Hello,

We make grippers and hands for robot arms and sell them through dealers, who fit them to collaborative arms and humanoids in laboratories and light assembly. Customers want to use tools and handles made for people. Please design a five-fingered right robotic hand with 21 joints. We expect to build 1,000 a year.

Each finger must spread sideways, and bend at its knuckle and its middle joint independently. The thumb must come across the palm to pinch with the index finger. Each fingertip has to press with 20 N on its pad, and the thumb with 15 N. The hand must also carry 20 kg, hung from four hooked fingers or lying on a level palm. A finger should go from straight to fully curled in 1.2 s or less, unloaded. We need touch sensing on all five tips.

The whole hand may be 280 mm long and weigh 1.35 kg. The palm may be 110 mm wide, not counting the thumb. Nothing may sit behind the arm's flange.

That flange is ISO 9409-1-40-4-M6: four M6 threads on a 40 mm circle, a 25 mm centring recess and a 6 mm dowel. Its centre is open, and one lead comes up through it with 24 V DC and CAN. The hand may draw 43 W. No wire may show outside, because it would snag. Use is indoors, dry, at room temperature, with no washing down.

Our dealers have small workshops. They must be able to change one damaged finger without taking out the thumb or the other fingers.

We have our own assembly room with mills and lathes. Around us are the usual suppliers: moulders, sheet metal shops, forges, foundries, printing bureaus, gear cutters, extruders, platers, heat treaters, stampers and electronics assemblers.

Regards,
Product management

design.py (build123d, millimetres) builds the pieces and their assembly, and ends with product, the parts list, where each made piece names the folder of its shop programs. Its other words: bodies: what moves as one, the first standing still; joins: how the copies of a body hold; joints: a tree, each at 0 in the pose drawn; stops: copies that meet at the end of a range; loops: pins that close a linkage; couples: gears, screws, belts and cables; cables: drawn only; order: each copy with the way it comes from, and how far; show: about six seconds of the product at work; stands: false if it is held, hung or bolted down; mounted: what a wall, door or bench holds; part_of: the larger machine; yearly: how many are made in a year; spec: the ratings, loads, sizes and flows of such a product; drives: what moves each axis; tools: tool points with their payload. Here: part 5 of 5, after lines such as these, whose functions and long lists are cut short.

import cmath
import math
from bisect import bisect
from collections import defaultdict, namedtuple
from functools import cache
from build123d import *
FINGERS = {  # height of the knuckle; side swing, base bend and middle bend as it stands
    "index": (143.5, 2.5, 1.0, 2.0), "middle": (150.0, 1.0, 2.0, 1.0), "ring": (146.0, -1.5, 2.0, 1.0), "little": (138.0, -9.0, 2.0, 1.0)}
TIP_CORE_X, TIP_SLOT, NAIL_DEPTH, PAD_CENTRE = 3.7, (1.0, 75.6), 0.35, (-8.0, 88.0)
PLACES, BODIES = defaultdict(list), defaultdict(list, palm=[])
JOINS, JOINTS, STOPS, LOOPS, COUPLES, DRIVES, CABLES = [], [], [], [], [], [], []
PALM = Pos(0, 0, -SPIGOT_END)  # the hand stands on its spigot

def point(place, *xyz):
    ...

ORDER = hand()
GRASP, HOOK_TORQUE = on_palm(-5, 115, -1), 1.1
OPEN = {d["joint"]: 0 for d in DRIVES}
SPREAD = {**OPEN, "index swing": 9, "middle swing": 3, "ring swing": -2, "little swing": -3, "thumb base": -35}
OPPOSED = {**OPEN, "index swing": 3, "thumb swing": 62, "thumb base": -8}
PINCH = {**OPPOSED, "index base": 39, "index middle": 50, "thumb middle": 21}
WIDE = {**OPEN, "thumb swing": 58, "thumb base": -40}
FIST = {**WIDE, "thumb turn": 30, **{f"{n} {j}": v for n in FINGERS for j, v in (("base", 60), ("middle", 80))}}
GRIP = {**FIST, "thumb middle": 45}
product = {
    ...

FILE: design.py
    # The 20 kg lie in the middle of the grasp. Hung in four hooked fingers they put HOOK_TORQUE on each middle joint, less than a fingertip's 20 N do.
    "tools": [{"on": "Palm pad-1", "at": point(PALM, GRASP), "payload_kg": 20},
              *({"on": f"Tip pad-{k}", "at": point(place, 0, *PAD_CENTRE), "payload_kg": 2.04} for k, place in enumerate(PLACES["Tip pad"], 1))],
    # Rails: 24 to 48 V, 1.8 A (3 A fuse, suppressor) from the inlet, cut by the arm's emergency stop; 12 V, 3.4 A and 3.3 V, 0.5 A from the controller's
    # two step-down converters, up the stack connectors to the four driver boards.
    # A motor that holds its rated torque takes 2.1 W at most, so all 16 take 34 W of the 41; the controller slows them when moving under load would take more.
    # Each of the 16 motors has its own three-phase stage (held to 1 A, in the thumb to 0.66 A) and one seven-core lead: phases, and supply, clock and data of its rotor's encoder.
    # At power-up the fingers home on their stops at a fifth of the current; the worms cannot move unpowered, and their positions are stored, or found again on their stops.
    # Each of the 5 touch films has a flat four-track lead to an I2C socket of the controller. There are no brakes and no fan.
    # The thumb's leads are threaded with their contacts crimped on, which then click into the plugs.
    # The leads are drawn taut, without the slack that they have at each pivot
    "cables": CABLES,
    "order": ORDER,
    "show": [{"move": pose, "seconds": t} for pose, t in ((SPREAD, 0.8), (OPPOSED, 0.8), (PINCH, 0.9), (WIDE, 0.7), (FIST, 1.1), (GRIP, 0.5), (WIDE, 0.9), (OPEN, 0.7))],
    "stands": False,
    "mounted": ["Wrist cup-1"],
    "part_of": "robot arm",
    "spec": {"grams": 1200, "volts": 24, "watts": 43, "size": [None, None, 250], "mates": [["Wrist cup-1", "PCD 40"]],
             "loads": [{"on": "Fingertip-2", "newtons": 20, "way": [0, 1, 0]}, {"on": "Thumb tip-1", "newtons": 15, "way": [1, 0, 0]},
                       {"on": "Palm shell-1", "newtons": 196, "way": [0, 1, 0], "at": point(PALM, GRASP)}, *({"joint": f"{n} middle", "newton_metres": HOOK_TORQUE} for n in FINGERS)],
             "work": [{"drive": "thumb turn motor", "by": "motor", "out": "thumb turn", "travel": 60, "newtons": 1970, "rated": 119}]},  # the thumb's 15 N at its longest reach
}
